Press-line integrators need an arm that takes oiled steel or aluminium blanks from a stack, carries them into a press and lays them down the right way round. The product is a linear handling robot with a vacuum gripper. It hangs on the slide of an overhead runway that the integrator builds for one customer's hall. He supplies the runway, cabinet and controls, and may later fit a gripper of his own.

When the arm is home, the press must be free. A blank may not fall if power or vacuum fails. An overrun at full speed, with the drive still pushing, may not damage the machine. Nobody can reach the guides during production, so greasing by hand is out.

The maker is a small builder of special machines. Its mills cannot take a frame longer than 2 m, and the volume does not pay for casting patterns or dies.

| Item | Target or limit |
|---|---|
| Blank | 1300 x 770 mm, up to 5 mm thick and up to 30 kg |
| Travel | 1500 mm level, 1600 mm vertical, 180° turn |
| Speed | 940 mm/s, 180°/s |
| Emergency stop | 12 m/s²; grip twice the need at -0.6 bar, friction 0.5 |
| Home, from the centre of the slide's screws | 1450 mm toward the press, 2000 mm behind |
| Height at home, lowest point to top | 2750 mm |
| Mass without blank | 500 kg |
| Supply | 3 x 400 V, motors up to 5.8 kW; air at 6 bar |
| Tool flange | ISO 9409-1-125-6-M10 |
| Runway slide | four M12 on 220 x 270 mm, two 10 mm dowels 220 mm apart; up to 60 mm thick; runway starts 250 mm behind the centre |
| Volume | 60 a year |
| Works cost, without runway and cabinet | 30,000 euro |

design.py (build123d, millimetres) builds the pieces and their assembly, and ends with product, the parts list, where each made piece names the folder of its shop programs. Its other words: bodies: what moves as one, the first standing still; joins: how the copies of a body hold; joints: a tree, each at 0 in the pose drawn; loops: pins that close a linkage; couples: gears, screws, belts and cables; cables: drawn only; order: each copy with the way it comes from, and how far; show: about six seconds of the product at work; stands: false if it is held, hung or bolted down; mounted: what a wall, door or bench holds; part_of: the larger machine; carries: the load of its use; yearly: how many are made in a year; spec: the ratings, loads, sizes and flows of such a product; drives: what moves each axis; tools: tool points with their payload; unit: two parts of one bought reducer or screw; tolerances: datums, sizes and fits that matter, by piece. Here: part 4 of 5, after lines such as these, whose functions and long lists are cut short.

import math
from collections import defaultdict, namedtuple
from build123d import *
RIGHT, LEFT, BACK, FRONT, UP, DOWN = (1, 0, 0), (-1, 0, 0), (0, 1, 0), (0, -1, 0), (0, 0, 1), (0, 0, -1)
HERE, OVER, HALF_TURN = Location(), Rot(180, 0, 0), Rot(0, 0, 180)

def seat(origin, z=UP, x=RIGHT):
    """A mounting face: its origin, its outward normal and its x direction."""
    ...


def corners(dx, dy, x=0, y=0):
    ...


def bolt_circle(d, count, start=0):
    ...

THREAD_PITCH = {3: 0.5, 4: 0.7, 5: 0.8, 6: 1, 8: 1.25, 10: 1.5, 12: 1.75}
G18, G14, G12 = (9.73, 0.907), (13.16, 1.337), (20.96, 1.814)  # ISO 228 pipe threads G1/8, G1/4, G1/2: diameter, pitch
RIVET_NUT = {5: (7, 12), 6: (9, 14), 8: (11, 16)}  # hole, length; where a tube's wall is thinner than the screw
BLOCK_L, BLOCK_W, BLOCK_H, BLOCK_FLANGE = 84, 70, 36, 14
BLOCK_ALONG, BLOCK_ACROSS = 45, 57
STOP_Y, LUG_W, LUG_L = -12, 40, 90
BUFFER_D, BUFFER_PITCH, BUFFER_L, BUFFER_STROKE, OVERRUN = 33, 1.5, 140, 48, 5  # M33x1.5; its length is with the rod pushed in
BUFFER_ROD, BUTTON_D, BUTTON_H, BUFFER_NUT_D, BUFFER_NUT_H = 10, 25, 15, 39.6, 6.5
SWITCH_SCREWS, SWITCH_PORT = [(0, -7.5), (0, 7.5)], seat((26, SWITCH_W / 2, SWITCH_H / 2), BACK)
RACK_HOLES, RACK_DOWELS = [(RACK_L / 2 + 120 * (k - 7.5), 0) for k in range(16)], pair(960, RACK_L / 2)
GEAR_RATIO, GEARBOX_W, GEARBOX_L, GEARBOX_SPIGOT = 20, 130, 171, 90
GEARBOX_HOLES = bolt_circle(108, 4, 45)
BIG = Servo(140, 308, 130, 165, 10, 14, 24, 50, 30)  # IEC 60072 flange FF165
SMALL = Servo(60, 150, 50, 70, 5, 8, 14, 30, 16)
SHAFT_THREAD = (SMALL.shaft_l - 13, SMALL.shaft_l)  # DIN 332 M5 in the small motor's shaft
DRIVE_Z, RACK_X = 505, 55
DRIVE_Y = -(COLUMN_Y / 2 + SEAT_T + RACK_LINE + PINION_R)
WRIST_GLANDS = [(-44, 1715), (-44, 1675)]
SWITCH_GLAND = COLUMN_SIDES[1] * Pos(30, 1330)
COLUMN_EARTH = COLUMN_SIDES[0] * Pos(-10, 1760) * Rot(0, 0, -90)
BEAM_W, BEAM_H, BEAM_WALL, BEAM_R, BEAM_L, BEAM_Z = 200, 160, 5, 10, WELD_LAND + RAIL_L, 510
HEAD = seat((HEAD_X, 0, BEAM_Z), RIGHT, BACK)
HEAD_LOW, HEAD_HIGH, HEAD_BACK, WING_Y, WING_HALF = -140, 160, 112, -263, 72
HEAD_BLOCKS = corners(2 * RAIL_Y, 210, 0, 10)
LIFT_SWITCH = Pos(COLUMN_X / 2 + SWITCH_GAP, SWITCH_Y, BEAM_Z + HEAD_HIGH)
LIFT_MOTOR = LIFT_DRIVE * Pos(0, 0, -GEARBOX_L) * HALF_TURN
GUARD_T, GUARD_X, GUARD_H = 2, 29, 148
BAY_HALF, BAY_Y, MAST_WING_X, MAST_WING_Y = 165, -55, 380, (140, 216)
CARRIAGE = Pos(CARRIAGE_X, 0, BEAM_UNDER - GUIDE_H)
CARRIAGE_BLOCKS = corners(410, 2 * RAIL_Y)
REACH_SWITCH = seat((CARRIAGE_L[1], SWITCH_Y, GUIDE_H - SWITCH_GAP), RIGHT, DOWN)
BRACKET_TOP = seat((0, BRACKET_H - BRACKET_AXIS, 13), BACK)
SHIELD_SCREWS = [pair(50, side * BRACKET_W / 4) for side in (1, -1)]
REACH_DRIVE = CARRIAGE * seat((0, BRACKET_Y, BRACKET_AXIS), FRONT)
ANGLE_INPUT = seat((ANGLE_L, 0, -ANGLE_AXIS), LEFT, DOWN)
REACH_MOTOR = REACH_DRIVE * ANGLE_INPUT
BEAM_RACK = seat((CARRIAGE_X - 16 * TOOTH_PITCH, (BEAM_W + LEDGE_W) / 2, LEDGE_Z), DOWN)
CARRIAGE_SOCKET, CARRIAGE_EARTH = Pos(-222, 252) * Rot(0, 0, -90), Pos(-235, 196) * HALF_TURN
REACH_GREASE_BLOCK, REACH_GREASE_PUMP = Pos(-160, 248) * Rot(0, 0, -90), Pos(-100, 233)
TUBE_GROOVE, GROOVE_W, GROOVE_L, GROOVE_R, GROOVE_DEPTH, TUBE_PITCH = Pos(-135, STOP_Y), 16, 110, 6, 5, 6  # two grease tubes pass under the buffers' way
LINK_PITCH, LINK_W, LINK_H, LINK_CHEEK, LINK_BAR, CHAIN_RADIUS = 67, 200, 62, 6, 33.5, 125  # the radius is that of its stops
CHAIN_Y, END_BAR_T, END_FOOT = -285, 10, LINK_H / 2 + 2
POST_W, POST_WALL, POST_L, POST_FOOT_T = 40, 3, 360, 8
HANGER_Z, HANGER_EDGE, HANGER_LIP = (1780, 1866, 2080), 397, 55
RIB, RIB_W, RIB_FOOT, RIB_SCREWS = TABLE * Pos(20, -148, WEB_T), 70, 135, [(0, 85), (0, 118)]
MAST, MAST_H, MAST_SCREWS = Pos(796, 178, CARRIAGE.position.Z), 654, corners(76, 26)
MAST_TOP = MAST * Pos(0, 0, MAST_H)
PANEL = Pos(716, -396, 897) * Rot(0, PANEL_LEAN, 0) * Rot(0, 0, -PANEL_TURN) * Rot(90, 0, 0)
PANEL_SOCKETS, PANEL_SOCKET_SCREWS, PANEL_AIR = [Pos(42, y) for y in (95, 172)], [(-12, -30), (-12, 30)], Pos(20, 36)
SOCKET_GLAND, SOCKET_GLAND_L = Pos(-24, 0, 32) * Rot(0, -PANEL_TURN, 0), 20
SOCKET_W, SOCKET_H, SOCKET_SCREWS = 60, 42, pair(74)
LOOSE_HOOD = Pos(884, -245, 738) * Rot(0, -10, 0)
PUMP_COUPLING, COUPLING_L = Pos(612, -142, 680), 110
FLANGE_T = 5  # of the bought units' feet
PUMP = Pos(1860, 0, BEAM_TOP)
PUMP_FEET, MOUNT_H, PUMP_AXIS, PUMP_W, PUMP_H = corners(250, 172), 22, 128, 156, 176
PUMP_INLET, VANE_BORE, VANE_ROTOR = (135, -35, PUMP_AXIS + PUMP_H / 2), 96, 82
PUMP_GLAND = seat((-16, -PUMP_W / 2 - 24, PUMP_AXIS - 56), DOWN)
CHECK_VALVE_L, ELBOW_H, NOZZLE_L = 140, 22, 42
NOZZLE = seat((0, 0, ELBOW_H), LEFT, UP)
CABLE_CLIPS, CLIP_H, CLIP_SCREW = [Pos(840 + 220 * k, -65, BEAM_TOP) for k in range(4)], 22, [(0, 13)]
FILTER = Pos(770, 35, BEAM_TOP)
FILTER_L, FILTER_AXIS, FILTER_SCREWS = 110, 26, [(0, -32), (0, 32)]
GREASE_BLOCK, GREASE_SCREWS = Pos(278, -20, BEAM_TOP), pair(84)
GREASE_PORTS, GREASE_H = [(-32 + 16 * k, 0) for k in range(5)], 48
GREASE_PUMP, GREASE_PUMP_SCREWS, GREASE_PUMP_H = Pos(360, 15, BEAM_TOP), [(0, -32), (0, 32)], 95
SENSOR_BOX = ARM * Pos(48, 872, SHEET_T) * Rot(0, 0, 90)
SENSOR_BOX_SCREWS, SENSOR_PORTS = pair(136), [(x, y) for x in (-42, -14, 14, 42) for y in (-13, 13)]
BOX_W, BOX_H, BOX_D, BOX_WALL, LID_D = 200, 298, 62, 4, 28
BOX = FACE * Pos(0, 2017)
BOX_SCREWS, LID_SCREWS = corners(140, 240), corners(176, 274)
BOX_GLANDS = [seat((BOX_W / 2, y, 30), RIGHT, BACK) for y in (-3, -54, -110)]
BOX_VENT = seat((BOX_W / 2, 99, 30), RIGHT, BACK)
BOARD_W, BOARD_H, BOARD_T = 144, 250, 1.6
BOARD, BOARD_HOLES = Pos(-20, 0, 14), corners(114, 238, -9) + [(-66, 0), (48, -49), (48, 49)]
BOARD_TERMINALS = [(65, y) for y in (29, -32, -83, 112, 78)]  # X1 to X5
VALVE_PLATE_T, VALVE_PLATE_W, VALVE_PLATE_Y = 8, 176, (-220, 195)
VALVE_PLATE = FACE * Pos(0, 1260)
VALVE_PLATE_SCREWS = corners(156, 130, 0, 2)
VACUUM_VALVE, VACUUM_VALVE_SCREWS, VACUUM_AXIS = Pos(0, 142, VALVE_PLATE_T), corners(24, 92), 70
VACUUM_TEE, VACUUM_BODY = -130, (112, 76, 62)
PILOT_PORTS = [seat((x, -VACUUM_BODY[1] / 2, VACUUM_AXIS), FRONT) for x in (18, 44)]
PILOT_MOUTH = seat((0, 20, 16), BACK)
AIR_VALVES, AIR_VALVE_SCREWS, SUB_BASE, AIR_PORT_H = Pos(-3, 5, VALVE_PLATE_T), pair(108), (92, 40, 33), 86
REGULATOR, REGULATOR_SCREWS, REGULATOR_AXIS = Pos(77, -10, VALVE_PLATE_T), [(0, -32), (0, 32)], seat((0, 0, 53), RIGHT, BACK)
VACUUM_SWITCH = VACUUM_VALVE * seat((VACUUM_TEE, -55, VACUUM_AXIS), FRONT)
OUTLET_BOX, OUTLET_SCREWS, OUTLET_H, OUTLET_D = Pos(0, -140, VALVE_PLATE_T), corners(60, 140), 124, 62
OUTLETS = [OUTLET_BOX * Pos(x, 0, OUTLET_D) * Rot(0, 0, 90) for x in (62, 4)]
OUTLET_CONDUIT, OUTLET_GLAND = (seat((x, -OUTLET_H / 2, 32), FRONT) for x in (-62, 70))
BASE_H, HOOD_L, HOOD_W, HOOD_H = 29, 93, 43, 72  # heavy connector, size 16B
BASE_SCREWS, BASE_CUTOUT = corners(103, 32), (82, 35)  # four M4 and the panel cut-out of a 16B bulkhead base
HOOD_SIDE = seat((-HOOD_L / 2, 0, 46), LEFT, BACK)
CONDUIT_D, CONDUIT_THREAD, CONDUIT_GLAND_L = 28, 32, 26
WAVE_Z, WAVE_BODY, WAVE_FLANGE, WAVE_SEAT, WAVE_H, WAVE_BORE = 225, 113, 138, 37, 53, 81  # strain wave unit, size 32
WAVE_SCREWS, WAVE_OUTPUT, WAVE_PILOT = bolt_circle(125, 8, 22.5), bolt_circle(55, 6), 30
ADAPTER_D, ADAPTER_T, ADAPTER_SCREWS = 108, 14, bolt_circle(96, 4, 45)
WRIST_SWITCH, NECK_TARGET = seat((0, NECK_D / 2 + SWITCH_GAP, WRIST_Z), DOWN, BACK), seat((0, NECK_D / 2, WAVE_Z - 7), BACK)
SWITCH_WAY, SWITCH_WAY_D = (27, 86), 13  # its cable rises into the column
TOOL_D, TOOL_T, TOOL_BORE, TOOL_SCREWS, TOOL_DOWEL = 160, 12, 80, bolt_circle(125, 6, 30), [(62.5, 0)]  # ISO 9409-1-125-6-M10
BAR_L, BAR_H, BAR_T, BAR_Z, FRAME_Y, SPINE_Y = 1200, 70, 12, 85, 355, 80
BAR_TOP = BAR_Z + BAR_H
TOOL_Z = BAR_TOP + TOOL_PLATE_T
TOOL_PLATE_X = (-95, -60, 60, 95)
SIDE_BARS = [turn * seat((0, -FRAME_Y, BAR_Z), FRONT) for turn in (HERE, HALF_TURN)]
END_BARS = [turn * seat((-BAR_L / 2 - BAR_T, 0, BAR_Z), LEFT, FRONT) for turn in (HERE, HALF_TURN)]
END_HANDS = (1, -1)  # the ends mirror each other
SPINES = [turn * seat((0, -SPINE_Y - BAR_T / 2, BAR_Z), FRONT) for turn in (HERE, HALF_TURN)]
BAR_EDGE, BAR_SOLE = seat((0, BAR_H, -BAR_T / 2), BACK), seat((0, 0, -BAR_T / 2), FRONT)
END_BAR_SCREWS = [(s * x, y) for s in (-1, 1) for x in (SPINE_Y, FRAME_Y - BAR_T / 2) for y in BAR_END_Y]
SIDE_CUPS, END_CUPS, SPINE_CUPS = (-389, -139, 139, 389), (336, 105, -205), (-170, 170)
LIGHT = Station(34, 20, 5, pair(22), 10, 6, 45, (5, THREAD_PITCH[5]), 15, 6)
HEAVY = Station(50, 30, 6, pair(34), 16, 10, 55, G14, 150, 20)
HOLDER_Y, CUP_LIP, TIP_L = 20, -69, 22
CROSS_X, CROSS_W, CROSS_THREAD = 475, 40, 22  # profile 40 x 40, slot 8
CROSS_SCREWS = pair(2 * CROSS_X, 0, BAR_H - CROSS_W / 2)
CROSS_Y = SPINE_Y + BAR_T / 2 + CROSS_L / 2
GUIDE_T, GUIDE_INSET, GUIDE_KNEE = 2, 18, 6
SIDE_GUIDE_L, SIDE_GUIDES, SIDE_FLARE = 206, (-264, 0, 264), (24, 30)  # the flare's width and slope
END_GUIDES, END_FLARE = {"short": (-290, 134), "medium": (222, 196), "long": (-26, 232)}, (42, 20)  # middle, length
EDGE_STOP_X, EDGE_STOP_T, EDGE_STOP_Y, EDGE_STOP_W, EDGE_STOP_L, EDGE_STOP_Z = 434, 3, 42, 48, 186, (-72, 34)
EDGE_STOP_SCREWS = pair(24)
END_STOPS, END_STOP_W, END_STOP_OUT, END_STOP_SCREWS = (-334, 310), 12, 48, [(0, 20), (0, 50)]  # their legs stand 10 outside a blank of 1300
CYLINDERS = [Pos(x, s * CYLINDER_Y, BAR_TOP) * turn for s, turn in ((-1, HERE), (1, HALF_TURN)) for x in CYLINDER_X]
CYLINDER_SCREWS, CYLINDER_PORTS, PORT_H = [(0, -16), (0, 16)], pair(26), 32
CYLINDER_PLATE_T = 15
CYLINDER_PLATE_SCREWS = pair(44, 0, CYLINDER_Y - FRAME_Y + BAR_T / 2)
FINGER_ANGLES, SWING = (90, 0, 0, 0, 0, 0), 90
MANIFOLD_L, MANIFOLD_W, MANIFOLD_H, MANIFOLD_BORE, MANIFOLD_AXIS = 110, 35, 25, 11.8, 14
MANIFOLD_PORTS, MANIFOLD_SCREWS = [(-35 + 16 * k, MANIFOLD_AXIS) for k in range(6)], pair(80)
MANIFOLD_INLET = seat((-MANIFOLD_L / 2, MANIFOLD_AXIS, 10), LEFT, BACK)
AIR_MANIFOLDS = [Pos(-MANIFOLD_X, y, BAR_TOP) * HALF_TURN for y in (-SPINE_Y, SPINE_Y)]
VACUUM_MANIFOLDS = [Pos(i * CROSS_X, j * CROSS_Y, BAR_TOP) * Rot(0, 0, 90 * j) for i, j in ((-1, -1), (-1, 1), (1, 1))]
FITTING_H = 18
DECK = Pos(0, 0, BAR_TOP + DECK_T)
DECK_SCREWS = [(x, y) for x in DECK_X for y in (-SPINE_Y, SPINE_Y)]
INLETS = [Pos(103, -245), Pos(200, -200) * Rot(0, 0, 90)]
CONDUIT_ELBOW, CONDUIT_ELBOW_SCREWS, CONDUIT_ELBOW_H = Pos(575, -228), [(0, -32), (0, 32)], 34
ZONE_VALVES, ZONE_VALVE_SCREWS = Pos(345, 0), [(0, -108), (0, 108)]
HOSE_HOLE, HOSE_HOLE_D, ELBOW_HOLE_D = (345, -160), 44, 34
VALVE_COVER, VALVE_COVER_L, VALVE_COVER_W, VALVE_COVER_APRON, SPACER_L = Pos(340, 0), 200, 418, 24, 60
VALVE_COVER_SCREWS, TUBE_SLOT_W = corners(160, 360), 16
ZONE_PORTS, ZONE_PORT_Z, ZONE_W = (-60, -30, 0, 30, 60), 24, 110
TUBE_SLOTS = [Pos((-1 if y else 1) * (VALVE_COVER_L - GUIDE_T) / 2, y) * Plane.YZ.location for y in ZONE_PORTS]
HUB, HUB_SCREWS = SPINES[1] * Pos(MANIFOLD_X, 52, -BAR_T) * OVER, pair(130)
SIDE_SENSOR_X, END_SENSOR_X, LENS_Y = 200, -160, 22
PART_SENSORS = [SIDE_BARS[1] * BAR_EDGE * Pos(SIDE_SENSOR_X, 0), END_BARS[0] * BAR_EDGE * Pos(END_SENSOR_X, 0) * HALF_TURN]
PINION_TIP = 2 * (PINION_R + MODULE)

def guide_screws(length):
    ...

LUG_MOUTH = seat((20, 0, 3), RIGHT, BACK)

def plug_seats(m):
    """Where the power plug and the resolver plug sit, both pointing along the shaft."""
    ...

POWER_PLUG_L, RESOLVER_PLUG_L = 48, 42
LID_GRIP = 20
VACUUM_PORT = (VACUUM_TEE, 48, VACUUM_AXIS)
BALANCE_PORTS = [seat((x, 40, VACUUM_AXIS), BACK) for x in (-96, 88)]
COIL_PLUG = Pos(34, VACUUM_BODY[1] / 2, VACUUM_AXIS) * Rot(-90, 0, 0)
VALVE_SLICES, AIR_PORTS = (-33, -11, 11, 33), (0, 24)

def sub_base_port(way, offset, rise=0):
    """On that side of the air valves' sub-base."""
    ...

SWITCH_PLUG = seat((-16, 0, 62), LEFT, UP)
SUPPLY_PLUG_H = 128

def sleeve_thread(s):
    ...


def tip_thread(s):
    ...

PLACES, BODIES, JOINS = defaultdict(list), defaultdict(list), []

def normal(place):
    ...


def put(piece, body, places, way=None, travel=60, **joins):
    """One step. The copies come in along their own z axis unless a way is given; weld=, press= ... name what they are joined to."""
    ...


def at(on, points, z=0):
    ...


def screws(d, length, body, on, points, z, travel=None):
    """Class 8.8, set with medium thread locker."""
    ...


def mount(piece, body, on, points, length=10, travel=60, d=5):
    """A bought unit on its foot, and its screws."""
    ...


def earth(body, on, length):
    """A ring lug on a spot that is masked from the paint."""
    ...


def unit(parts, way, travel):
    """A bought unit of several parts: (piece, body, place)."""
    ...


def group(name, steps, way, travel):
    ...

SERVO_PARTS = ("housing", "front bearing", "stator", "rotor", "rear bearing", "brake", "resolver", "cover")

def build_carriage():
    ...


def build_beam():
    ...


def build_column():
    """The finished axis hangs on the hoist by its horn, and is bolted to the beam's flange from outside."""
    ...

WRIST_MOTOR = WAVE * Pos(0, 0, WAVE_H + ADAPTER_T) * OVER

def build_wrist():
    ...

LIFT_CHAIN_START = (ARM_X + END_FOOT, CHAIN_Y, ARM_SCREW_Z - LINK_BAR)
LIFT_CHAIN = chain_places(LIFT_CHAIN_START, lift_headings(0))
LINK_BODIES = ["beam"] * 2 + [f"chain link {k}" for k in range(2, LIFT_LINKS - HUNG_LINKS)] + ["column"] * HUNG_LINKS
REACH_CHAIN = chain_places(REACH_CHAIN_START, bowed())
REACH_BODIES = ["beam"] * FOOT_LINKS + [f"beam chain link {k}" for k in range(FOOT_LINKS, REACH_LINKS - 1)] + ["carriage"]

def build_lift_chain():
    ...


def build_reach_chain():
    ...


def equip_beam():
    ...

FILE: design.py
def equip_column():
    body, lid, plate = "column", BOX * Pos(0, 0, BOX_D), VALVE_PLATE
    steps = earth(body, COLUMN_EARTH, 12) + put("Junction box", body, BOX)
    steps += put("Sealing washer", body, at(BOX, BOX_SCREWS, BOX_WALL)) + screws(5, 16, body, BOX, BOX_SCREWS, BOX_WALL + 1)
    steps += put("Interface board", body, BOX * BOARD) + screws(3, 8, body, BOX * BOARD, BOARD_HOLES, BOARD_T)
    steps += put("Cable gland", body, [BOX * gland for gland in BOX_GLANDS], travel=12) + put("Blind plug", body, BOX * BOX_VENT, travel=12)
    steps += put("Junction box lid", body, lid) + screws(5, 30, body, lid, LID_SCREWS, LID_GRIP)
    steps += put("Valve plate", body, plate) + screws(6, 20, body, plate, VALVE_PLATE_SCREWS, VALVE_PLATE_T)
    for piece, on, points in (("Vacuum valve", VACUUM_VALVE, VACUUM_VALVE_SCREWS), ("Air valves", AIR_VALVES, AIR_VALVE_SCREWS),
                              ("Regulator", REGULATOR, REGULATOR_SCREWS), ("Outlet box", OUTLET_BOX, OUTLET_SCREWS)):
        steps += mount(piece, body, plate * on, points, 12)
    steps += put("Vacuum valve coil", body, plate * VACUUM_VALVE) + put("Air valve coil", body, [plate * AIR_VALVES * Pos(x, 0) for x in VALVE_SLICES])
    steps += put("Vacuum valve plug", body, plate * VACUUM_VALVE * COIL_PLUG) + put("Regulator knob", body, plate * REGULATOR * REGULATOR_AXIS * Pos(0, 0, 40))
    steps += put("Pilot elbow", body, [plate * VACUUM_VALVE * port for port in PILOT_PORTS], travel=8)
    steps += unit([("Vacuum switch", body, plate * VACUUM_SWITCH), ("Vacuum switch plug", body, plate * VACUUM_SWITCH * SWITCH_PLUG)], DOWN, 12)
    steps += put("Cable gland", body, plate * OUTLET_BOX * OUTLET_GLAND) + put("Conduit gland", body, plate * OUTLET_BOX * OUTLET_CONDUIT)
    for outlet in OUTLETS:
        plugged = plate * outlet * Pos(0, 0, BASE_H)
        steps += mount("Connector base", body, plate * outlet, BASE_SCREWS, 12, d=4) + put("Angled hood", body, plugged)
        steps += put("Conduit gland", body, plugged * HOOD_SIDE)
    return steps


def fit_cup(bar, x, s):
    holder, sleeve, rod, cup = (("Cup holder", "Plunger sleeve", "Plunger rod", "Small cup") if s is LIGHT else
                                ("Large cup holder", "Large plunger sleeve", "Large plunger rod", "Large cup"))
    body, on = "gripper", bar * Pos(x, HOLDER_Y + s.height / 2)
    plunger = Pos((bar * Pos(x, HOLDER_Y, s.height / 2)).position)
    steps = put(holder, body, on) + screws(s.screw, s.height + 10, body, on, s.screws, s.height)
    steps += unit([(sleeve, body, plunger), (rod, body, plunger)], DOWN, 70)
    return steps + put(cup, body, plunger * Pos(0, 0, CUP_LIP + s.cup_h), DOWN)


def fit_guide(piece, bar, x, length):
    on = bar * Pos(x, 0)
    return put(piece, "gripper", on, DOWN) + screws(5, 12, "gripper", on * BAR_SOLE, guide_screws(length), GUIDE_T)


def build_frame():
    body = "gripper"
    steps = put("Tool plate", body, Pos(0, 0, BAR_TOP)) + put("Spine", body, SPINES, DOWN)
    steps += screws(6, 30, body, HERE, [(x, y) for x in TOOL_PLATE_X for y in (-SPINE_Y, SPINE_Y)], TOOL_Z)
    steps += put("Cross bar", body, [seat((x, y, BAR_TOP - CROSS_W / 2), FRONT) for x, y in corners(2 * CROSS_X, 2 * CROSS_Y)], UP)
    for manifold in VACUUM_MANIFOLDS:
        for nut in at(manifold, MANIFOLD_SCREWS):
            steps += put("Slot nut", body, nut, BACK if nut.position.Y > 0 else FRONT, 200)
    for spine, side in zip(SPINES, SIDE_BARS):
        steps += screws(8, 30, body, spine * Rot(0, 180, 0), CROSS_SCREWS, BAR_T)
        steps += put("Side bar", body, side) + screws(8, 30, body, side, CROSS_SCREWS, 0)
    for end, x in zip(END_BARS, (0, BAR_L + BAR_T)):
        steps += put("End bar", body, Pos(x, 0) * END_BARS[0], normal(end)) + screws(6, 25, body, end, END_BAR_SCREWS, 0)
    return steps


def build_gripper():
    body = "gripper"
    steps = build_frame()
    for side, end, hand, spine in zip(SIDE_BARS, END_BARS, END_HANDS, SPINES):
        for x in SIDE_GUIDES:
            steps += fit_guide("Side guide", side, x, SIDE_GUIDE_L)
        for size, (x, length) in END_GUIDES.items():
            steps += fit_guide(f"{size.capitalize()} end guide", end, hand * x, length)
        for x in END_STOPS:  # screwed on from inside the frame
            on = end * Pos(hand * x, 0)
            steps += put("End stop", body, on) + screws(6, 25, body, on * Rot(0, 180, 0), END_STOP_SCREWS, BAR_T)
        for piece, x in (("Left edge stop", -EDGE_STOP_X), ("Right edge stop", EDGE_STOP_X)):
            steps += put(piece, body, side * Pos(x, EDGE_STOP_Y)) + screws(6, 16, body, side * Pos(x, EDGE_STOP_Y), EDGE_STOP_SCREWS, EDGE_STOP_T)
        for bar, cups, station in ((side, SIDE_CUPS, LIGHT), (end, [hand * x for x in END_CUPS], LIGHT), (spine, SPINE_CUPS, HEAVY)):
            for x in cups:
                steps += fit_cup(bar, x, station)
    for k, (on, angle) in enumerate(zip(CYLINDERS, FINGER_ANGLES), 1):
        rod = Pos(on.position) * Rot(0, 0, angle)
        steps += put("Cylinder plate", body, on) + screws(6, 30, body, on, CYLINDER_PLATE_SCREWS, CYLINDER_PLATE_T)
        steps += unit([("Swing cylinder", body, on), ("Swing rod", f"finger {k}", rod)], DOWN, 160)
        steps += screws(5, 25, body, on, CYLINDER_SCREWS, CYLINDER_PLATE_T)
        steps += put("Finger", f"finger {k}", rod * Pos(0, 0, -BAR_TOP), DOWN) + put("Finger screw", f"finger {k}", rod * Pos(0, 0, -BAR_TOP) * OVER)
    for on in AIR_MANIFOLDS + VACUUM_MANIFOLDS:
        steps += put("Manifold", body, on) + screws(5, 35, body, on, MANIFOLD_SCREWS, MANIFOLD_H)
        steps += put("Branch fitting", body, at(on, MANIFOLD_PORTS, MANIFOLD_H)) + put("Feed fitting", body, on * MANIFOLD_INLET, travel=10)
    steps += mount("Sensor hub", body, HUB, HUB_SCREWS, 16)
    for sensor in PART_SENSORS:
        steps += mount("Part sensor", body, sensor, [(0, 0)], 12)
    steps += put("Deck", body, DECK) + screws(5, 16, body, DECK, DECK_SCREWS, 0) + put("Grommet", body, DECK * Pos(*HOSE_HOLE))
    steps += mount("Zone valves", body, DECK * ZONE_VALVES, ZONE_VALVE_SCREWS) + mount("Conduit elbow", body, DECK * CONDUIT_ELBOW, CONDUIT_ELBOW_SCREWS)
    steps += put("Spacer", body, at(DECK * VALVE_COVER, VALVE_COVER_SCREWS), travel=10) + put("Tube bush", body, [DECK * VALVE_COVER * slot for slot in TUBE_SLOTS], UP)
    steps += put("Valve cover", body, DECK * VALVE_COVER, travel=90) + screws(5, 10, body, DECK * VALVE_COVER, VALVE_COVER_SCREWS, SPACER_L + GUIDE_T)
    for inlet in INLETS:
        plugged = DECK * inlet * Pos(0, 0, BASE_H)
        steps += mount("Connector base", body, DECK * inlet, BASE_SCREWS, 12, d=4) + put("Straight hood", body, plugged)
        steps += put("Conduit gland", body, plugged * Pos(0, 0, HOOD_H))
    return group("gripper", steps, DOWN, 200) + screws(10, 25, body, Pos(0, 0, BAR_TOP) * OVER, TOOL_SCREWS, 0)


def fit_shields():
    """They go on once the mesh has been tried."""
    body, steps = "carriage", []
    for piece, way, points in zip(("Pinion shield", "Mirrored pinion shield"), (RIGHT, LEFT), SHIELD_SCREWS):
        steps += put(piece, body, REACH_DRIVE, way, 520) + screws(5, 12, body, REACH_DRIVE * BRACKET_TOP, points, GUARD_T)
    return steps


ORDER = [step for build in (build_carriage, build_beam, fit_shields, build_column, build_wrist, build_lift_chain, equip_beam, build_reach_chain,
                            equip_column, build_gripper) for step in build()]


# ---------------------------------------------------------------- lines: cables, hoses and tubes
BLACK, BLUE, GREY_BLUE, CLEAR = "#1c1c1e rubber", "#2f7fc4 plastic", "#56788c plastic", "#e6e4cf plastic"


def lay(body, *points):
    """A run through the points, each corner rounded as widely as its legs allow."""
    points = [Vector(p) for p in points]
    legs = [b - a for a, b in zip(points, points[1:])]
    need = [0, *[math.tan(math.radians(a.get_angle(b)) / 2) + 0.05 for a, b in zip(legs, legs[1:])], 0]
    stops = [(points[0], legs[0])]
    for k, (a, b) in enumerate(zip(legs, legs[1:]), 1):
        run = min(a.length / (need[k - 1] + need[k]), b.length / (need[k] + need[k + 1]), 300) * need[k]
        stops += [(points[k] - a.normalized() * run, a), (points[k] + b.normalized() * run, b)]
    stops.append((points[-1], legs[-1]))
    inner = [s for s, after in zip(stops[1:], stops[2:]) if (after[0] - s[0]).length > 2 and (s[0] - points[0]).length > 2]
    return [[body, list(p), list(way.normalized())] for p, way in (stops[0], *inner, stops[-1])]


def out_of(port, lead=40, z=0):
    return (port * Pos(0, 0, z)).position, (port * Pos(0, 0, z + lead)).position


def into(port, lead=40, z=0):
    return out_of(port, lead, z)[::-1]


def line(d, finish, *runs):
    return {"d": d, "finish": finish, "through": [stop for run in runs for stop in run]}


def up_lift_chain(y):
    return [[body, list((link * Pos(LINK_BAR, y - CHAIN_Y)).position), list(Plane(link).x_dir)] for body, link in zip(LINK_BODIES, LIFT_CHAIN)]


def by_reach_chain(source, y, onward):
    """From a plug or socket on the carriage's side into the anchored end of the beam's chain, through it, and back under the cradle."""
    def point(link, x):
        return (link * Pos(x, y - CHAIN_Y)).position

    first, anchored = REACH_CHAIN[0], REACH_CHAIN[-1]
    turn, low = point(first, -40), RIB.position.Z + 16
    inside = [[body, list(point(link, LINK_BAR)), list(-Plane(link).x_dir)] for body, link in zip(REACH_BODIES, REACH_CHAIN)][-2:0:-1]
    return (lay("carriage", *source, point(anchored, 78) + Vector(8, 0, -8), point(anchored, LINK_BAR)) + inside
            + lay("beam", point(first, LINK_BAR), turn, (turn.X, y, low), (625, y, low), *onward))


def to_column(source, y, lane, onward):
    """Through both chains."""
    x, _, z = LIFT_CHAIN_START
    sag = [(600, y + 25, 630), (x, lane, 630), (x, lane, z - 20)]
    return by_reach_chain(source, y, sag) + up_lift_chain(lane) + from_hanger(lane, *onward)


def from_hanger(lane, z, *onward):
    x = LIFT_CHAIN[-1].position.X
    return lay("column", (x, lane, HANGER_Z[0]), (x, lane, z), *onward)


def socket_entry(socket, y):
    return socket * seat((-SOCKET_W / 2, y, 26), LEFT, BACK)


def from_panel(k, core):
    """The lower socket's cables rise in front of the chain; core 0 is the motor's, 1 the resolver's, 2 the earth."""
    start, lead = out_of(PANEL * PANEL_SOCKETS[k] * SOCKET_GLAND * Pos(*bolt_circle(12, 3)[core]), 45 if k else 70, SOCKET_GLAND_L)
    return [start, lead] if k else [start, lead, (lead.X, lead.Y, lead.Z + 76)]


def board_terminal(k):
    return BOX * BOARD * seat((*BOARD_TERMINALS[k], BOARD_T + 5.5), RIGHT, BACK)


def to_board(k):
    gland = BOX * BOX_GLANDS[k]
    return [*into(gland, 70, 25), *out_of(gland, -20, -4), board_terminal(k).position]


SOLENOID_PORT = Pos(-34, 0, GREASE_PUMP_H + 76)


def drive_lines():
    lift_power, lift_resolver = (LIFT_MOTOR * plug for plug in plug_seats(BIG))
    reach_power, reach_resolver = (REACH_MOTOR * plug for plug in plug_seats(BIG))
    socket, switch = CARRIAGE * CARRIAGE_SOCKET, CARRIAGE * REACH_SWITCH * SWITCH_PORT
    solenoid, to_socket = out_of(CARRIAGE * REACH_GREASE_PUMP * SOLENOID_PORT, 16), into(socket_entry(socket, 7), 40)
    under_gearbox = [(CARRIAGE * Pos(x, y, 3)).position for x, y in ((266, 125), (240, 150), (240, 203), (0, 203), (0, 327), (-120, 327))]
    lines = [line(10, BLACK, by_reach_chain(from_panel(0, 0), -328, [(590, -135, 612), (165, -125, 625), (185, -293, 590), *into(lift_power, 220, POWER_PLUG_L)])),
             line(8, BLACK, by_reach_chain(from_panel(0, 1), -308, [(580, -120, 606), (175, -115, 615), (195, -280, 580), *into(lift_resolver, 120, RESOLVER_PLUG_L)])),
             line(10, BLACK, lay("carriage", *out_of(socket_entry(socket, -16), 108), into(reach_power, z=POWER_PLUG_L)[1])),
             line(8, BLACK, lay("carriage", *out_of(socket_entry(socket, 16), 88), into(reach_resolver, z=RESOLVER_PLUG_L)[1])),
             line(4, BLACK, lay("carriage", *out_of(switch, 25), *under_gearbox, *into(socket_entry(socket, 25), 45))),
             line(4, BLACK, lay("carriage", *solenoid, (to_socket[0].X, to_socket[0].Y, solenoid[1].Z), *to_socket))]
    for plug, length, (x, z), d, core, y, lane in zip(plug_seats(SMALL), (POWER_PLUG_L, RESOLVER_PLUG_L), WRIST_GLANDS, (9, 8), (0, 1), (-292, -272), (-225, -245)):
        end = into(WRIST_MOTOR * plug, 200, length)
        lines.append(line(d, BLACK, to_column(from_panel(1, core), y, lane, [z, (x, -135, z), (x, -90, z), (x, end[0].Y, z), *end])))
    return lines


def supply_lines():
    def from_plug(y):
        start, lead = out_of(LOOSE_HOOD * Pos(0, y), 60, SUPPLY_PLUG_H)
        over_jib = MAST_TOP.position.Z + POST_W / 2 + 8
        return [start, lead, (lead.X, lead.Y, over_jib - 45), (lead.X, lead.Y, over_jib), (MAST.position.X - POST_W, lead.Y, over_jib), (690, lead.Y, over_jib - 10)]  # tied to the jib

    first, *_, final = clips = [clip * seat((0, 0, CLIP_H), RIGHT, BACK) for clip in CABLE_CLIPS]
    to_pump = lay("beam", *out_of(PUMP_COUPLING * OVER, 55), *into(first, -170, -10)) + [["beam", list(clip.position), RIGHT] for clip in clips[1:-1]]
    to_pump += lay("beam", *out_of(final, 110, 10), (1740, -135, 590), *into(PUMP * PUMP_GLAND, 38, 25)) + lay("beam", *into(PUMP * PUMP_GLAND, 20, -10))
    sensor_box = SENSOR_BOX * seat((-61, 15, 13), LEFT, BACK)
    x, _, z = LIFT_CHAIN_START
    solenoid, wrist_switch = GREASE_PUMP * SOLENOID_PORT, (WRIST_SWITCH * SWITCH_PORT).position
    plugs = PLACES["Sensor plug"]
    outlet, switch_plug = VALVE_PLATE * OUTLET_BOX, VALVE_PLATE * VACUUM_SWITCH * SWITCH_PLUG * seat((-15, 0, 18), LEFT, UP)
    feeds = by_reach_chain(from_plug(5), -207, into(PUMP_COUPLING, 50, COUPLING_L)), to_column(from_plug(-5), -222, -275, [1660, (-125, -200, 1660), *to_board(0)])
    for feed in feeds:
        feed[0][0] = "supply plug"
    feeds[0][-1][0] = to_pump[0][0] = "pump coupling"
    return [line(8, BLACK, feeds[0]), line(8, BLACK, to_pump), line(9, BLACK, feeds[1]),
            line(6, BLACK, lay("column", *out_of(BOX * BOX_GLANDS[0], -24, -4), *into(board_terminal(4), 22))),  # its cores for the gripper
            line(4, BLACK, lay("column", *out_of(BOX * BOX_GLANDS[0], -14, -4), *into(board_terminal(3), 22))),  # its 24 V pair
            line(6, BLACK, lay("beam", *out_of(sensor_box, 140), (x, -205, 650), (x, -205, z - 20)), up_lift_chain(-205),
                 from_hanger(-205, 1640, (-98, -112, 1540), (-95, -125, 1370), *into(sub_base_port(BACK, 30), 50))),
            line(9, BLACK, lay("column", *to_board(1)[::-1], (-110, -120, 1700), (-80, -135, 1480), (-80, -140, 1310), *into(sub_base_port(RIGHT, 12, -5), 45))),
            line(10, BLACK, lay("column", *to_board(2)[::-1], (-100, -115, 1680), (-65, -130, 1500), (-60, -150, 950), *into(outlet * OUTLET_GLAND, 115, -8))),
            line(4, BLACK, lay("beam", *out_of(solenoid, 50), (225, -10, 840), *into(plugs[0], 110, 36))),
            line(4, BLACK, lay("beam", *out_of(LIFT_SWITCH * SWITCH_PORT, 14), (215, 62, 690), (230, 30, 800), *into(plugs[1], 90, 36))),
            line(4, BLACK, lay("column", wrist_switch, (*SWITCH_WAY, wrist_switch.Z), (*SWITCH_WAY, 500), *into(SWITCH_GLAND, -20, -8)),
                 lay("column", *out_of(SWITCH_GLAND, 20, 25), (-100, 145, 1290), *into(sub_base_port(LEFT, -8, -6), 50))),
            line(4, BLACK, lay("column", *out_of(switch_plug, 55), (-112, 125, 1340), *into(sub_base_port(LEFT, 8, -6), 55))),
            line(4, BLACK, lay("column", *out_of(VALVE_PLATE * VACUUM_VALVE * COIL_PLUG, 30, 50), (-105, -45, 1520), (-105, -40, 1360), *into(sub_base_port(BACK, 10), 40)))]


def earth_lines():
    carriage, beam, column = (lug * LUG_MOUTH for lug in PLACES["Earth lug"])
    start, end = out_of(socket_entry(CARRIAGE * CARRIAGE_SOCKET, -25), 25), into(carriage, 30)
    runs = [lay("carriage", *start, (end[0].X, start[1].Y, start[1].Z), *end),
            by_reach_chain(from_panel(0, 2), -318, [(585, -150, 620), *into(beam, 70)]),
            to_column(from_panel(1, 2), -282, -260, [1690, *into(column, 50)])]
    return [line(4, BLACK, run) for run in runs]  # green and yellow cores in a black sheath


def fluid_lines():
    x, _, z = LIFT_CHAIN_START
    elbow = PLACES["Hose elbow"][0] * NOZZLE
    filter_in, filter_out = (FILTER * seat((way[0] * FILTER_L / 2, 0, FILTER_AXIS), way, UP) for way in (RIGHT, LEFT))
    vacuum, valves, regulator, outlet = (VALVE_PLATE * on for on in (VACUUM_VALVE, AIR_VALVES, REGULATOR, OUTLET_BOX))
    air_inlet = [*out_of(PANEL * PANEL_AIR, 50, FITTING_H), (590, -450, 965), (625, -425, 1070)]
    lines = [line(19, "#a9dcc0 plastic", lay("beam", *out_of(elbow, 185, NOZZLE_L), *into(filter_in, 752))),
             line(19, GREY_BLUE, lay("beam", *out_of(filter_out, 130), (570, -150, 616), (340, -180, 610), (370, -320, 700), (x, -350, 770), (x, -350, z)),
                  up_lift_chain(-350), from_hanger(-350, 1690, (-200, -290, 1570), *into(vacuum * seat(VACUUM_PORT, BACK), 115))),
             line(8, "#27507a plastic", to_column(air_inlet, -345, -315, [1680, (-125, -120, 1590), (-136, -135, 1370), *into(regulator * REGULATOR_AXIS * seat((20, 0, 0), RIGHT, UP), 40)])),
             line(6, BLUE, lay("column", (regulator * REGULATOR_AXIS * Pos(5, -13, -20)).position, sub_base_port(RIGHT, -10, 7).position)),
             line(12, "#2c4456 plastic", lay("column", *out_of(vacuum * BALANCE_PORTS[0], 92), *into(vacuum * BALANCE_PORTS[1], 92)))]  # balances its spool
    for slot in VALVE_SLICES[1:3]:  # spare air for other grippers, shut off in the outlet box
        for y, arch, z in zip(AIR_PORTS, (18, 27), (30, 44)):
            low = (valves * Pos(slot, -65, AIR_PORT_H + arch)).position
            lines.append(line(6, BLUE, lay("column", *out_of(valves * Pos(slot, y, AIR_PORT_H), arch), low, *into(outlet * seat((slot - y / 2, OUTLET_H / 2, z), BACK), 18))))
    for y, port, arch in zip(AIR_PORTS, PILOT_PORTS, (36, 24)):  # the vacuum valve's pilot air and its exhaust
        lines.append(line(6, BLUE, lay("column", *out_of(valves * Pos(VALVE_SLICES[3], y, AIR_PORT_H), arch), *into(vacuum * port * PILOT_MOUTH, arch))))
    return lines


def grease_tubes(body, block, pump, ways, rise, lead):
    """From the pump to its distributor, and from there to a pinion and four blocks."""
    feed = lay(body, *out_of(pump * seat((-22, 15, 25), LEFT, UP), lead), into(block * seat((0, 22, 25), BACK))[1])
    runs = [lay(body, *out_of(port, rise + TUBE_PITCH * k), *way) for k, (port, way) in enumerate(zip(at(block, GREASE_PORTS, GREASE_H), ways))]
    return [line(4, CLEAR, run) for run in (feed, *runs)]


def lift_greasing():
    ways = [[(RACK_X + 95, -150, BEAM_Z + HEAD_HIGH + 35), *into(Pos(RACK_X, DRIVE_Y, DRIVE_Z + PINION_TIP / 2 + 2), 115)]]  # over the pinion's teeth
    for x, y in HEAD_BLOCKS:  # each is fed at its upper end; the lower ones' tubes pass beside the upper blocks
        lane, above = x + 30, HEAD_HIGH + 55
        way = [(x, above, -7)] if y > 0 else [(lane, above, -23), (lane, HEAD_HIGH + 20, -23), (lane, 50, -23), (x, -10, -7)]
        ways.append([(HEAD * Pos(p)).position for p in (*way, (x, y + BLOCK_L / 2, -7))])
    return grease_tubes("beam", GREASE_BLOCK, GREASE_PUMP, ways, rise=55, lead=60)

def reach_greasing():
    """The tubes lie side by side on the carriage, below the shield and the rails."""
    front_left, rear_left, front_right, rear_right = CARRIAGE_BLOCKS
    ways = []
    for k, block in enumerate((rear_left, front_left, front_right, rear_right, None)):
        lane, low = TUBE_GROOVE.position.X + TUBE_PITCH * (k - 1.5), 2.2
        way = [(lane - 20, 190, GREASE_H + 35), (lane - 20, 190, low), (lane, 150, low)]
        if block is None:  # under the pinion's teeth
            way += [(x, BEAM_RACK.position.Y, z) for x, z in ((lane, low), (-45, low), (-24, 10))]
        else:
            x, y = block
            dip = [(lane, STOP_Y + dy, low - depth) for dy, depth in ((48, 0), (30, GROOVE_DEPTH), (-24, GROOVE_DEPTH), (-40, 0))] if y < 0 else []
            end = x - math.copysign(BLOCK_L / 2, x)
            along_bay = [(lane + 110, BAY_Y + 6, low), (end - 60, BAY_Y + 6, low), (end - 20, y, 7)] if block is front_right else []
            way += [*dip, (lane, y, low), *along_bay, (end, y, 7)]
        ways.append([(CARRIAGE * Pos(p)).position for p in way])
    return grease_tubes("carriage", CARRIAGE * REACH_GREASE_BLOCK, CARRIAGE * REACH_GREASE_PUMP, ways, rise=25, lead=8)


GRIPPER_HOSES = ((12, 6), (6, -6))  # vacuum and air: diameter, offset from the conduit's axis


def hose_corner(y):
    """Where a hose turns down inside the conduit's elbow; its push-in elbow is left out"""
    return (DECK * CONDUIT_ELBOW * Pos(0, y, CONDUIT_ELBOW_H)).position


def conduits():
    """They hang from the column in a wide loop, which unwinds as the wrist turns."""
    fluids, signals, sensors, front, rear = PLACES["Conduit gland"]
    elbow = DECK * CONDUIT_ELBOW * seat((-60, 0, CONDUIT_ELBOW_H), LEFT, UP)
    seated = CONDUIT_GLAND_L - 6
    runs = [lay("column", *out_of(signals, 50, seated), (-262, -85, 850), (-240, -170, 490), (-70, -245, 365), *into(front, 115, seated)),
            lay("column", *out_of(sensors, 50, seated), (-240, -45, 850), (-205, -150, 500), (-60, -205, 375), *into(rear, 100, seated)),
            lay("column", *out_of(fluids, 70, seated), (-245, -60, 690), (-215, -215, 410), (60, -310, 335), (300, -275, 228), *into(elbow, 70))]
    for run in runs:
        for stop in run:
            stop[0] = "gripper" if stop[1][2] < 460 else "column"
    lines = [line(CONDUIT_D, BLACK, run) for run in runs]
    for start, run, end in zip((signals, sensors), runs, (front, rear)):  # the cables in them, from hood to hood
        lines.append(line(9, BLACK, lay("column", *out_of(start, 10, -14)), run, lay("gripper", *into(end, 10, -14))))
    valves, box_top = VALVE_PLATE * AIR_VALVES, fluids.position + Vector(0, 0, OUTLET_H)
    vacuum, air = (box_top + Vector(0, y, 0) for _, y in GRIPPER_HOSES)
    port, arch = out_of(valves * Pos(VALVE_SLICES[0], 0, AIR_PORT_H), 28)
    sources = [[*out_of(VALVE_PLATE * VACUUM_VALVE * seat((-42, -VACUUM_BODY[1] / 2, VACUUM_AXIS), FRONT), 20), vacuum + Vector(-20, 0, 115), vacuum + Vector(0, 0, 40), vacuum],
               [port, arch, (arch.X, air.Y, air.Z + 20), air + Vector(0, 0, 20), air]]
    for (d, y), source in zip(GRIPPER_HOSES, sources):  # vacuum and air, side by side in the third
        beside = [[body, list(Vector(point) + Vector(0, y, 0)), way] for body, point, way in runs[2]]
        lines.append(line(d, BLUE, lay("column", *source), beside, [["gripper", list(hose_corner(y)), RIGHT]]))
    return lines


def branch(k, start, end):
    """A tube from a manifold: in one arch if its end is near, else in the bundle along a side bar."""
    over_start, over_end = start + Vector(0, 0, 33 + k % 3 * 3), Vector(end.X, end.Y, max(end.Z + 32, 195))
    if (end - start).length < 340:
        return line(6, BLUE, lay("gripper", start, over_start, over_end, end))
    y, z, ahead = (285 + k % 4 * 8 if end.Y > 0 else -303 - k % 4 * 8), 166 + k % 3 * 8, math.copysign(1, end.X - start.X)
    if abs(end.Y) < CROSS_Y:  # to an inner cup, along a spine
        y, z = math.copysign(SPINE_Y + 30, end.Y), 205
    lead = 35 if (end - PART_SENSORS[0].position).length < 100 else 110  # it turns short behind a part sensor
    bundle = [(start.X + (125 if ahead > 0 else -65), y, z), (end.X - lead * ahead, y, z)] if abs(end.X - start.X) > 300 else [(start.X + math.copysign(12, start.X), 0.15 * start.Y + 0.8 * end.Y, 190)]
    return line(6, BLUE, lay("gripper", start, over_start, *bundle, over_end, end))


def gripper_lines():
    cups = [(rod * Pos(0, 0, s.top)).position for piece, s in (("Plunger rod", LIGHT), ("Large plunger rod", HEAVY)) for rod in PLACES[piece]]
    cups.sort(key=lambda p: p.X + 0.2 * p.Y)
    # the two rows of fingers swing in opposite senses, so each manifold feeds port A of one row and port B of the other
    ends = [on.position + Vector(*port, PORT_H) for port in CYLINDER_PORTS for on in CYLINDERS] + sorted(cups[:12], key=lambda p: p.Y) + cups[12:]
    starts = [(port * Pos(0, 0, FITTING_H)).position for port in PLACES["Branch fitting"]]
    lines = [branch(k, start, end) for k, (start, end) in enumerate(zip(starts, ends))]
    valves = DECK * ZONE_VALVES
    left = [valves * seat((-ZONE_W / 2, y, ZONE_PORT_Z), LEFT, UP) for y in ZONE_PORTS]
    inlets = [into(on * MANIFOLD_INLET, lead, FITTING_H) for on, lead in zip(AIR_MANIFOLDS + VACUUM_MANIFOLDS, (50, 50, 125, 125, 40))]
    for port, y, onward in ((left[0], -140, inlets[0]), (left[4], 140, inlets[1]), (left[1], -125, [(-230, -16, 175), *inlets[2]]), (left[3], 125, [(-230, 16, 175), *inlets[3]])):
        lines.append(line(8, BLUE, lay("gripper", *out_of(port, 55), out_of(port, 95)[1], (110, y, 186), (-110, y, 186), *onward)))
    right = valves * seat((ZONE_W / 2, 0, ZONE_PORT_Z), RIGHT, UP)
    lines.append(line(8, BLUE, lay("gripper", *out_of(right, 40), out_of(right, 75)[1], *inlets[4])))
    for d, y in GRIPPER_HOSES:  # on from the conduit, under the deck
        down, up = ((DECK * on * Pos(0, 0, -70)).position for on in (CONDUIT_ELBOW * Pos(0, y), Pos(*HOSE_HOLE) * Pos(y, 0)))
        lines.append(line(d, BLUE, lay("gripper", hose_corner(y), down + Vector(0, 0, 70), down, up, *into(valves * seat((y, -100, 26), FRONT), 65))))
    front, rear = (DECK * inlet for inlet in INLETS)
    # Both bases are wired from below: the valves' cable rises through the grommet, the sensors' passes under the front spine.
    grommet = DECK * Pos(*HOSE_HOLE) * Pos(-4, 11)
    lines.append(line(8, BLACK, lay("gripper", *out_of(front, -50, FLANGE_T), *into(grommet, -75, 30), (valves * Pos(-18, -100, 30)).position)))
    under = [(rear.position.X, y, BAR_Z - 12) for y in (rear.position.Y, -20)]
    lines.append(line(6, BLACK, lay("gripper", out_of(rear, z=FLANGE_T)[0], *under, (-120, -10, 125), *into(HUB * Pos(-45, 0, 28), 60))))
    for sensor, x in zip(PLACES["Part sensor"], (-9, 45)):
        end = into(HUB * Pos(x, 0, 28), 35)
        lines.append(line(4, "#55585c plastic", lay("gripper", *out_of(sensor * Pos(0, LENS_Y, 62), 30), end[0] + Vector(0, 0, 85), *end)))
    return lines


# ---------------------------------------------------------------- parts list
GREEN, BRIGHT, MOTOR_BLACK, CAST_GREY, PUMP_GREY = "#55b655 paint", "aluminium", "#1f1d22 paint", "#8d8d94 paint", "#a5a3a8 paint"
CHAIN_BLACK = "#2a2b31 paint"
STEEL, ALLOY, SHEET_ALLOY = "mild steel S235", "aluminium 6061-T6", "aluminium 5052-H32"


def made(material, finish, *names):
    return {name: {"folder": name.lower().replace(" ", "_"), "material": material, "finish": finish} for name in names}


def bought(name, finish, grams, *threads, material=STEEL):
    return {"bought": name, "finish": finish, "material": material, "grams": grams, "threads": [t for some in threads for t in some]}


def thread(size, z, points=((0, 0),), on=HERE, male=False):
    d, pitch = size if isinstance(size, tuple) else (size, THREAD_PITCH[size])
    return [{"male": male, "d": d, "pitch": pitch, "from": list((on * Pos(x, y, z[0])).position), "to": list((on * Pos(x, y, z[1])).position)} for x, y in points]


def stud(size, z):
    return thread(size, z, male=True)


def servo_list(piece, name, grams, shaft_thread=()):
    finishes = (MOTOR_BLACK, "steel", "copper", "steel", "steel", "zinc steel", "copper", MOTOR_BLACK)
    return {f"{piece} {part}": bought(name, finish, g, shaft_thread if part == "rotor" else ()) for part, finish, g in zip(SERVO_PARTS, finishes, grams)}


GUIDE = "profile rail guide size 25, cut to length, with flanged ball blocks"
GEARBOX = "planetary gearbox 20:1, size 120, 200 N m, with lip seals"
ANGLE_GEARBOX = "bevel planetary gearbox 20:1, size 120, 200 N m, with lip seals"
WAVE_GEAR = "strain wave reducer unit size 32, 100:1, with sealed cross roller bearing"
CHAIN = "energy chain, pitch 67, 200 x 62, bend radius 125, with strain relief ties at both ends"
VANE_PUMP = "dry rotary vane vacuum pump 16 m3/h, 3 x 400 V 550 W"
CONNECTOR = "heavy connector size 16B, 16 poles and earth, used at 24 V"
PLUNGER, LARGE_PLUNGER = (f"spring plunger M{s.sleeve}x1 for suction cups, internal spring" for s in (LIGHT, HEAVY))
ABSORBER = "hydraulic safety shock absorber M33x1.5 with lock nut, stroke 48, 620 J, ACE SCS33-50 or equal"  # for overruns only, never struck in the cycle
SWING_CYLINDER = "pneumatic swing cylinder, bore 40, 90 degrees, 6 bar"
MAIN_VALVE = "air-piloted 3/2 vacuum valve G3/4, normally open, one coil 24 V 5 W"
AIR_TERMINAL, AIR_REGULATOR = "valve terminal, four monostable 5/2 valves 24 V 1 W", "pressure regulator G1/4 with gauge"
LATCHED_SOCKET = "hybrid servo socket M40 in a surface housing with locking lever: 4 poles 600 V 20 A, 8 poles 24 V, 6 screened resolver poles"
VACUUM_SENSOR = "vacuum switch G1/4 with plug, -1 to 0 bar, 24 V"
BULKHEAD = "push-in bulkhead union M16x1 for 8 tube"
M12_FINE, M16_GLAND, M32_GLAND, M40_GLAND = (12, 1), (16, 1.5), (CONDUIT_THREAD, 1.5), (40, 1.5)
PLATED_SCREWS = ("Screw M3", "Screw M4", "Screw M5", "Screw M6", "Screw M8x30")
MOTOR_HOLES = bolt_circle(BIG.circle, 4, 45)

PIECES = {
    **made(STEEL, GREEN, "Beam", "End plate", "Tail plate", "Tail arm", "Rail strip", "Rack ledge", "Buffer lug", "Stop dog", "Stop block", "Pinion guard",
           "Column", "Foot plate", "Column cap", "Cap tab", "Service cover", "Chain hanger", "Post", "Post foot", "Chain arm", "Chain cheek",
           "Support web", "Support gusset", "Support table", "Pinion shield", "Mirrored pinion shield", "Rack seat", "Stop horn"),
    **made(STEEL, CHAIN_BLACK, "Chain cradle", "Cradle rib", "Mast foot", "Mast", "Mast jib", "Anchor plate", "Anchor bar", "Panel pad"),
    **made(ALLOY, CHAIN_BLACK, "Carriage"),
    **made(ALLOY, GREEN, "Drive bracket", "Head plate", "Valve plate"),
    **made("steel C45", "blackened steel", "Pinion washer", "Tool neck"),
    **made("case-hardening steel 16MnCr5", "blackened steel", "Pinion"),
    **made(STEEL, "zinc steel", "Connector panel", "Left edge stop", "Right edge stop", "End stop"),
    **made(ALLOY, BRIGHT, "Wrist housing", "Motor adapter", "Tool plate", "Side bar", "End bar", "Spine", "Cup holder", "Large cup holder",
           "Cylinder plate", "Manifold"),
    **made("aluminium 7075-T6", BRIGHT, "Finger"),
    **made("aluminium 6063-T6", BRIGHT, "Cross bar"),
    **made(SHEET_ALLOY, BRIGHT, "Side guide", "Short end guide", "Medium end guide", "Long end guide", "Deck", "Valve cover"),
    **made("FR4", "green plastic", "Interface board"),
    **{piece: {"bought": piece.replace("Screw", "ISO4762"), "finish": "zinc steel" if piece.startswith(PLATED_SCREWS) else "blackened steel"}
       for piece in PLACES if piece.startswith("Screw")},
    "Finger screw": {"bought": "ISO10642 M5x16"},
    "Dowel": {"bought": "ISO2338 8x20"},
    "Flange dowel": {"bought": "ISO2338 10x20"},
    **{f"Rivet nut M{d}": bought(f"knurled blind rivet nut M{d}, thin rim", "zinc steel", d - 3, thread(d, (-d, -length))) for d, (_, length) in RIVET_NUT.items()},
    "Sealing washer": bought("bonded sealing washer M5", "zinc steel", 0.5),
    "Earth lug": bought("ring terminal M5 for 6 mm2 protective earth", "nickel", 2, material="copper"),
    "Grommet": bought("grommet for a 44 hole", BLACK, 6, material="rubber"),
    "Air inlet": bought(BULKHEAD, "nickel", 45, stud((16, 1), (0, -20)), material="brass C360"),
    "Air inlet nut": bought(BULKHEAD, "nickel", 5, thread((16, 1), (0, 5)), material="brass C360"),
    "Key": bought("parallel key DIN 6885 A 10x8x40", "steel", 24),
    "Slot nut": bought("slot nut 8, M5", "zinc steel", 12, thread(5, (-2, -11))),
    "Rack": bought("rack module 4, 40 wide, teeth hardened and ground, tapped M8 from the back, cut to 152 teeth", "blackened steel", 14700,
                   thread(8, (0, 13), RACK_HOLES), material="steel C45"),
    "Rail": bought(GUIDE, "steel", 6810),
    "Column rail": bought(GUIDE, "steel", 6960),
    "Ball block": bought(GUIDE, "steel", 590, thread(8, (BLOCK_H, BLOCK_H - BLOCK_FLANGE), corners(BLOCK_ALONG, BLOCK_ACROSS))),
    "Buffer": bought(ABSORBER, "blackened steel", 630, stud((BUFFER_D, BUFFER_PITCH), (-BUFFER_L, -BUTTON_H))),
    "Buffer nut": bought(ABSORBER, "blackened steel", 18, thread((BUFFER_D, BUFFER_PITCH), (0, BUFFER_NUT_H))),
    "Tail buffer": bought("rubber buffer 48 x 38 with M8 stud", BLACK, 95, stud(8, (0, -12)), material="rubber"),
    "Reference switch": bought("inductive proximity switch, metal block 52 x 26 x 12, flush, range 3, 24 V", "nickel", 55, material="zinc"),
    "Hole plug": bought("snap-in plug for an 18 hole in a wall of 4", "#55b655 plastic", 1, material="LDPE"),
    "Cable clip": bought("screw-on cable tie mount with tie", "#202024 plastic", 3, material="PA6"),
    "Hose clamp": bought("worm drive hose clip 16 to 27, DIN 3017", "stainless steel", 18, material="stainless steel 304"),
    **servo_list("Servo", "AC servo motor 400 V 2.4 kW, 7.5 N m, 3000 rpm, with 24 V brake 18 N m and resolver", (3000, 200, 4700, 2700, 180, 1400, 300, 420)),
    **servo_list("Wrist servo", "AC servo motor 400 V 400 W, 1.27 N m, 3000 rpm, with 24 V brake and resolver", (380, 40, 600, 380, 35, 280, 70, 45),
                 thread(5, SHAFT_THREAD[::-1])),
    "Power plug": bought("motor power plug M23", "nickel", 110),
    "Resolver plug": bought("resolver plug M17", "#a8404a plastic", 50),
    "Gearbox housing": bought(GEARBOX, MOTOR_BLACK, 5200, thread(8, (0, -16), GEARBOX_HOLES), thread(10, (0, 22), MOTOR_HOLES, Pos(0, 0, -GEARBOX_L))),
    "Gearbox bearing": bought(GEARBOX, "steel", 740),
    "Planet carrier": bought(GEARBOX, "steel", 2600, thread(12, (66, 38))),
    "Sun shaft": bought(GEARBOX, "steel", 600),
    "Angle gearbox housing": bought(ANGLE_GEARBOX, MOTOR_BLACK, 7800, thread(8, (0, -16), GEARBOX_HOLES), thread(10, (0, 22), MOTOR_HOLES, ANGLE_INPUT)),
    "Angle gearbox bearing": bought(ANGLE_GEARBOX, "steel", 740),
    "Bevel wheel shaft": bought(ANGLE_GEARBOX, "steel", 1500, thread(12, (66, 38))),
    "Bevel pinion shaft": bought(ANGLE_GEARBOX, "steel", 800),
    "Circular spline": bought(WAVE_GEAR, "steel", 1100, thread(5, (WAVE_H, WAVE_H - 14), ADAPTER_SCREWS)),
    "Cross roller bearing": bought(WAVE_GEAR, "steel", 1050),
    "Flexspline": bought(WAVE_GEAR, "steel", 750, thread(8, (0, 16), WAVE_OUTPUT)),
    "Wave generator": bought(WAVE_GEAR, "steel", 300),
    "Chain link": bought(CHAIN, "#2e2f36 plastic", 190, material="PA6-GF30"),
    "Chain start link": bought(CHAIN, "#2e2f36 plastic", 150, material="PA6-GF30"),
    "Chain mounting link": bought(CHAIN, "#2e2f36 plastic", 185, material="PA6-GF30"),
    "Chain end link": bought(CHAIN, "#2e2f36 plastic", 150, material="PA6-GF30"),
    "Post plug": bought("ribbed tube plug 40 x 40", "#55b655 plastic", 12, material="HDPE"),
    "Pump motor": bought(VANE_PUMP, PUMP_GREY, 10000, thread(M16_GLAND, (0, -10), on=PUMP_GLAND)),
    "Pump fan cowl": bought(VANE_PUMP, "#6d6a6a plastic", 200, material="PP"),
    "Pump body": bought(VANE_PUMP, PUMP_GREY, 5000, thread(G12, (0, -16), on=Pos(PUMP_INLET)), material="cast iron"),
    "Pump rotor": bought(VANE_PUMP, "steel", 3100, material="cast iron"),
    "Pump vane": bought(VANE_PUMP, "#303030 plastic", 25, material="bakelite"),
    "Pump cover": bought(VANE_PUMP, "#97979f paint", 1500, material=ALLOY),
    "Pump knob": bought(VANE_PUMP, "#202024 plastic", 40, material="PA6"),
    "Pump mount": bought("rubber mount 20 x 22, M6 stud and thread", BLACK, 20, stud(6, (0, -15)), thread(6, (MOUNT_H, MOUNT_H - 10)), material="rubber"),
    "Check valve": bought("vacuum check valve G1/2", "brass", 520, stud(G12, (0, -12)), thread(G12, (CHECK_VALVE_L, CHECK_VALVE_L - 14)), material="brass CW617N"),
    "Hose elbow": bought("hose elbow G1/2 x 19", "nickel", 130, stud(G12, (0, -10)), material="brass CW617N"),
    "Vacuum filter": bought("in-line vacuum filter for 19 hose", "#c9d6cf plastic", 150, material="PC"),
    "Grease block": bought("progressive grease distributor, five outlets", "zinc steel", 900),
    "Grease pump": bought("solenoid grease pump 24 V 12 W with cartridge", BRIGHT, 450, material=ALLOY),
    "Grease solenoid": bought("solenoid grease pump 24 V 12 W with cartridge", "#202024 plastic", 200, material="PA6"),
    "Sensor box": bought("sensor distributor 8 x M12, 24 V", "#5fae78 plastic", 220, thread(M12_FINE, (24, 14), SENSOR_PORTS), material="PA6"),
    "Sensor plug": bought("sensor plug M12", "#202024 plastic", 15, stud(M12_FINE, (0, -8)), material="PA6"),
    "Port cap": bought("port cap M12", "#202024 plastic", 2, stud(M12_FINE, (0, -8)), material="PA6"),
    "Motor socket": bought("hybrid servo socket M40 in a panel housing: 4 poles 600 V 20 A, 8 poles 24 V, 6 screened resolver poles", "nickel", 300, material="zinc"),
    "Panel socket": bought(LATCHED_SOCKET, "nickel", 300, material="zinc"),
    "Socket latch": bought(LATCHED_SOCKET, "blackened steel", 45),
    "Supply plug": bought("heavy plug size 10B, 8 poles 400 V 16 A, 24 signal poles and earth", CAST_GREY, 350, material=ALLOY),
    "Pump coupling": bought("in-line heavy connector, 3 poles and earth, 400 V 16 A", CAST_GREY, 200, material=ALLOY),
    "Junction box": bought("enclosure 200 x 300 x 90, IP65", "#d4d2d2 paint", 1700, thread(3, (0, -9), BOARD_HOLES, BOARD), thread(5, (BOX_D, BOX_D - 14), LID_SCREWS),
                           *[thread(M16_GLAND, (0, -BOX_WALL), on=gland) for gland in BOX_GLANDS], thread(M40_GLAND, (0, -BOX_WALL), on=BOX_VENT), material=ALLOY),
    "Junction box lid": bought("lid for enclosure 200 x 300", "#d4d2d2 paint", 850, material=ALLOY),
    "Cable gland": bought("cable gland M16x1.5", "nickel", 25, stud(M16_GLAND, (0, -8)), material="brass C360"),
    "Blind plug": bought("blind plug M40x1.5", "#96949a plastic", 12, stud(M40_GLAND, (0, -8)), material="PA6"),
    "Vacuum valve": bought(MAIN_VALVE, BRIGHT, 1500, *[thread(G18, (0, -8), on=port) for port in PILOT_PORTS],
                           thread(G14, (0, -11), on=VACUUM_VALVE.inverse() * VACUUM_SWITCH), material=ALLOY),
    "Vacuum valve coil": bought(MAIN_VALVE, "#252a3c plastic", 250, material="PA6"),
    "Air valves": bought(AIR_TERMINAL, "#46687c paint", 950, material=ALLOY),
    "Air valve coil": bought(AIR_TERMINAL, "#202024 plastic", 50, material="PA6"),
    "Regulator": bought(AIR_REGULATOR, BRIGHT, 260, material=ALLOY),
    "Regulator knob": bought(AIR_REGULATOR, BLUE, 25, material="PA6"),
    "Vacuum valve plug": bought(MAIN_VALVE, "#202024 plastic", 25, material="PA6"),
    "Pilot elbow": bought("push-in swivel elbow G1/8 x 6", "brass", 22, stud(G18, (0, -6)), material="brass C360"),
    "Vacuum switch": bought(VACUUM_SENSOR, BRIGHT, 110, stud(G14, (0, -9)), material=ALLOY),
    "Vacuum switch plug": bought(VACUUM_SENSOR, "#202024 plastic", 20, material="PA6"),
    "Outlet box": bought("connector box for two size 16B bases", CAST_GREY, 1100, *[thread(4, (0, -10), BASE_SCREWS, OUTLET_BOX.inverse() * on) for on in OUTLETS],
                         thread(M32_GLAND, (0, -14), on=OUTLET_CONDUIT), thread(M16_GLAND, (0, -10), on=OUTLET_GLAND), material=ALLOY),
    "Connector base": bought(CONNECTOR, CAST_GREY, 190, material=ALLOY),
    "Straight hood": bought(CONNECTOR, CAST_GREY, 240, thread(M32_GLAND, (HOOD_H, HOOD_H - 14)), material=ALLOY),
    "Angled hood": bought(CONNECTOR, CAST_GREY, 240, thread(M32_GLAND, (0, -14), on=HOOD_SIDE), material=ALLOY),
    "Conduit gland": bought("conduit gland M32x1.5", "#202024 plastic", 25, stud(M32_GLAND, (0, -10)), material="PA6"),
    "Conduit elbow": bought("flanged conduit elbow with cable bush", "#202024 plastic", 70, material="PA6"),
    "Zone valves": bought("valve terminal: three bistable vacuum valves with blow-off and switches, one bistable 5/2 air valve, 11 coils 24 V 1.5 W",
                          BRIGHT, 1600, material=ALLOY),
    "Tube bush": bought("slide-in grommet for a 16 slot in 2 mm sheet, 8 tube", BLACK, 4, material="rubber"),
    "Spacer": bought("hexagon spacer M5 x 60, stud and thread", "zinc steel", 25, stud(5, (0, -8)), thread(5, (SPACER_L, SPACER_L - 10))),
    "Sensor hub": bought("sensor distributor 6 x M8, 24 V", "#202024 plastic", 110, material="PA6"),
    "Part sensor": bought("photoelectric sensor with background suppression, 30 to 150 mm, 24 V", "#e08a50 plastic", 35, material="ABS"),
    "Plunger sleeve": bought(PLUNGER, "nickel", 15, stud((LIGHT.sleeve, 1), sleeve_thread(LIGHT)), material="brass C360"),
    "Plunger rod": bought(PLUNGER, "stainless steel", 45, thread(LIGHT.nipple, tip_thread(LIGHT)), material="stainless steel 304"),
    "Large plunger sleeve": bought(LARGE_PLUNGER, "nickel", 48, stud((HEAVY.sleeve, 1), sleeve_thread(HEAVY)), material="brass C360"),
    "Large plunger rod": bought(LARGE_PLUNGER, "stainless steel", 105, thread(HEAVY.nipple, tip_thread(HEAVY)), material="stainless steel 304"),
    "Small cup": bought("flat suction cup 15, light grey NBR, M5", "#b9babd rubber", 3, stud(LIGHT.nipple, (0, 7)), material="rubber NBR"),
    "Large cup": bought("flat suction cup 150 with tread for oiled sheet, NBR, G1/4", BLACK, 190, stud(G14, (0, 7)), material="rubber NBR"),
    "Branch fitting": bought("push-in fitting G1/8 x 6, hexagon socket", "nickel", 11, stud(G18, (0, -6)), material="brass C360"),
    "Feed fitting": bought("push-in fitting G1/4 x 8, hexagon socket", "nickel", 18, stud(G14, (0, -6)), material="brass C360"),
    "Swing cylinder": bought(SWING_CYLINDER, BRIGHT, 300, thread(5, (0, -13), CYLINDER_SCREWS), material=ALLOY),
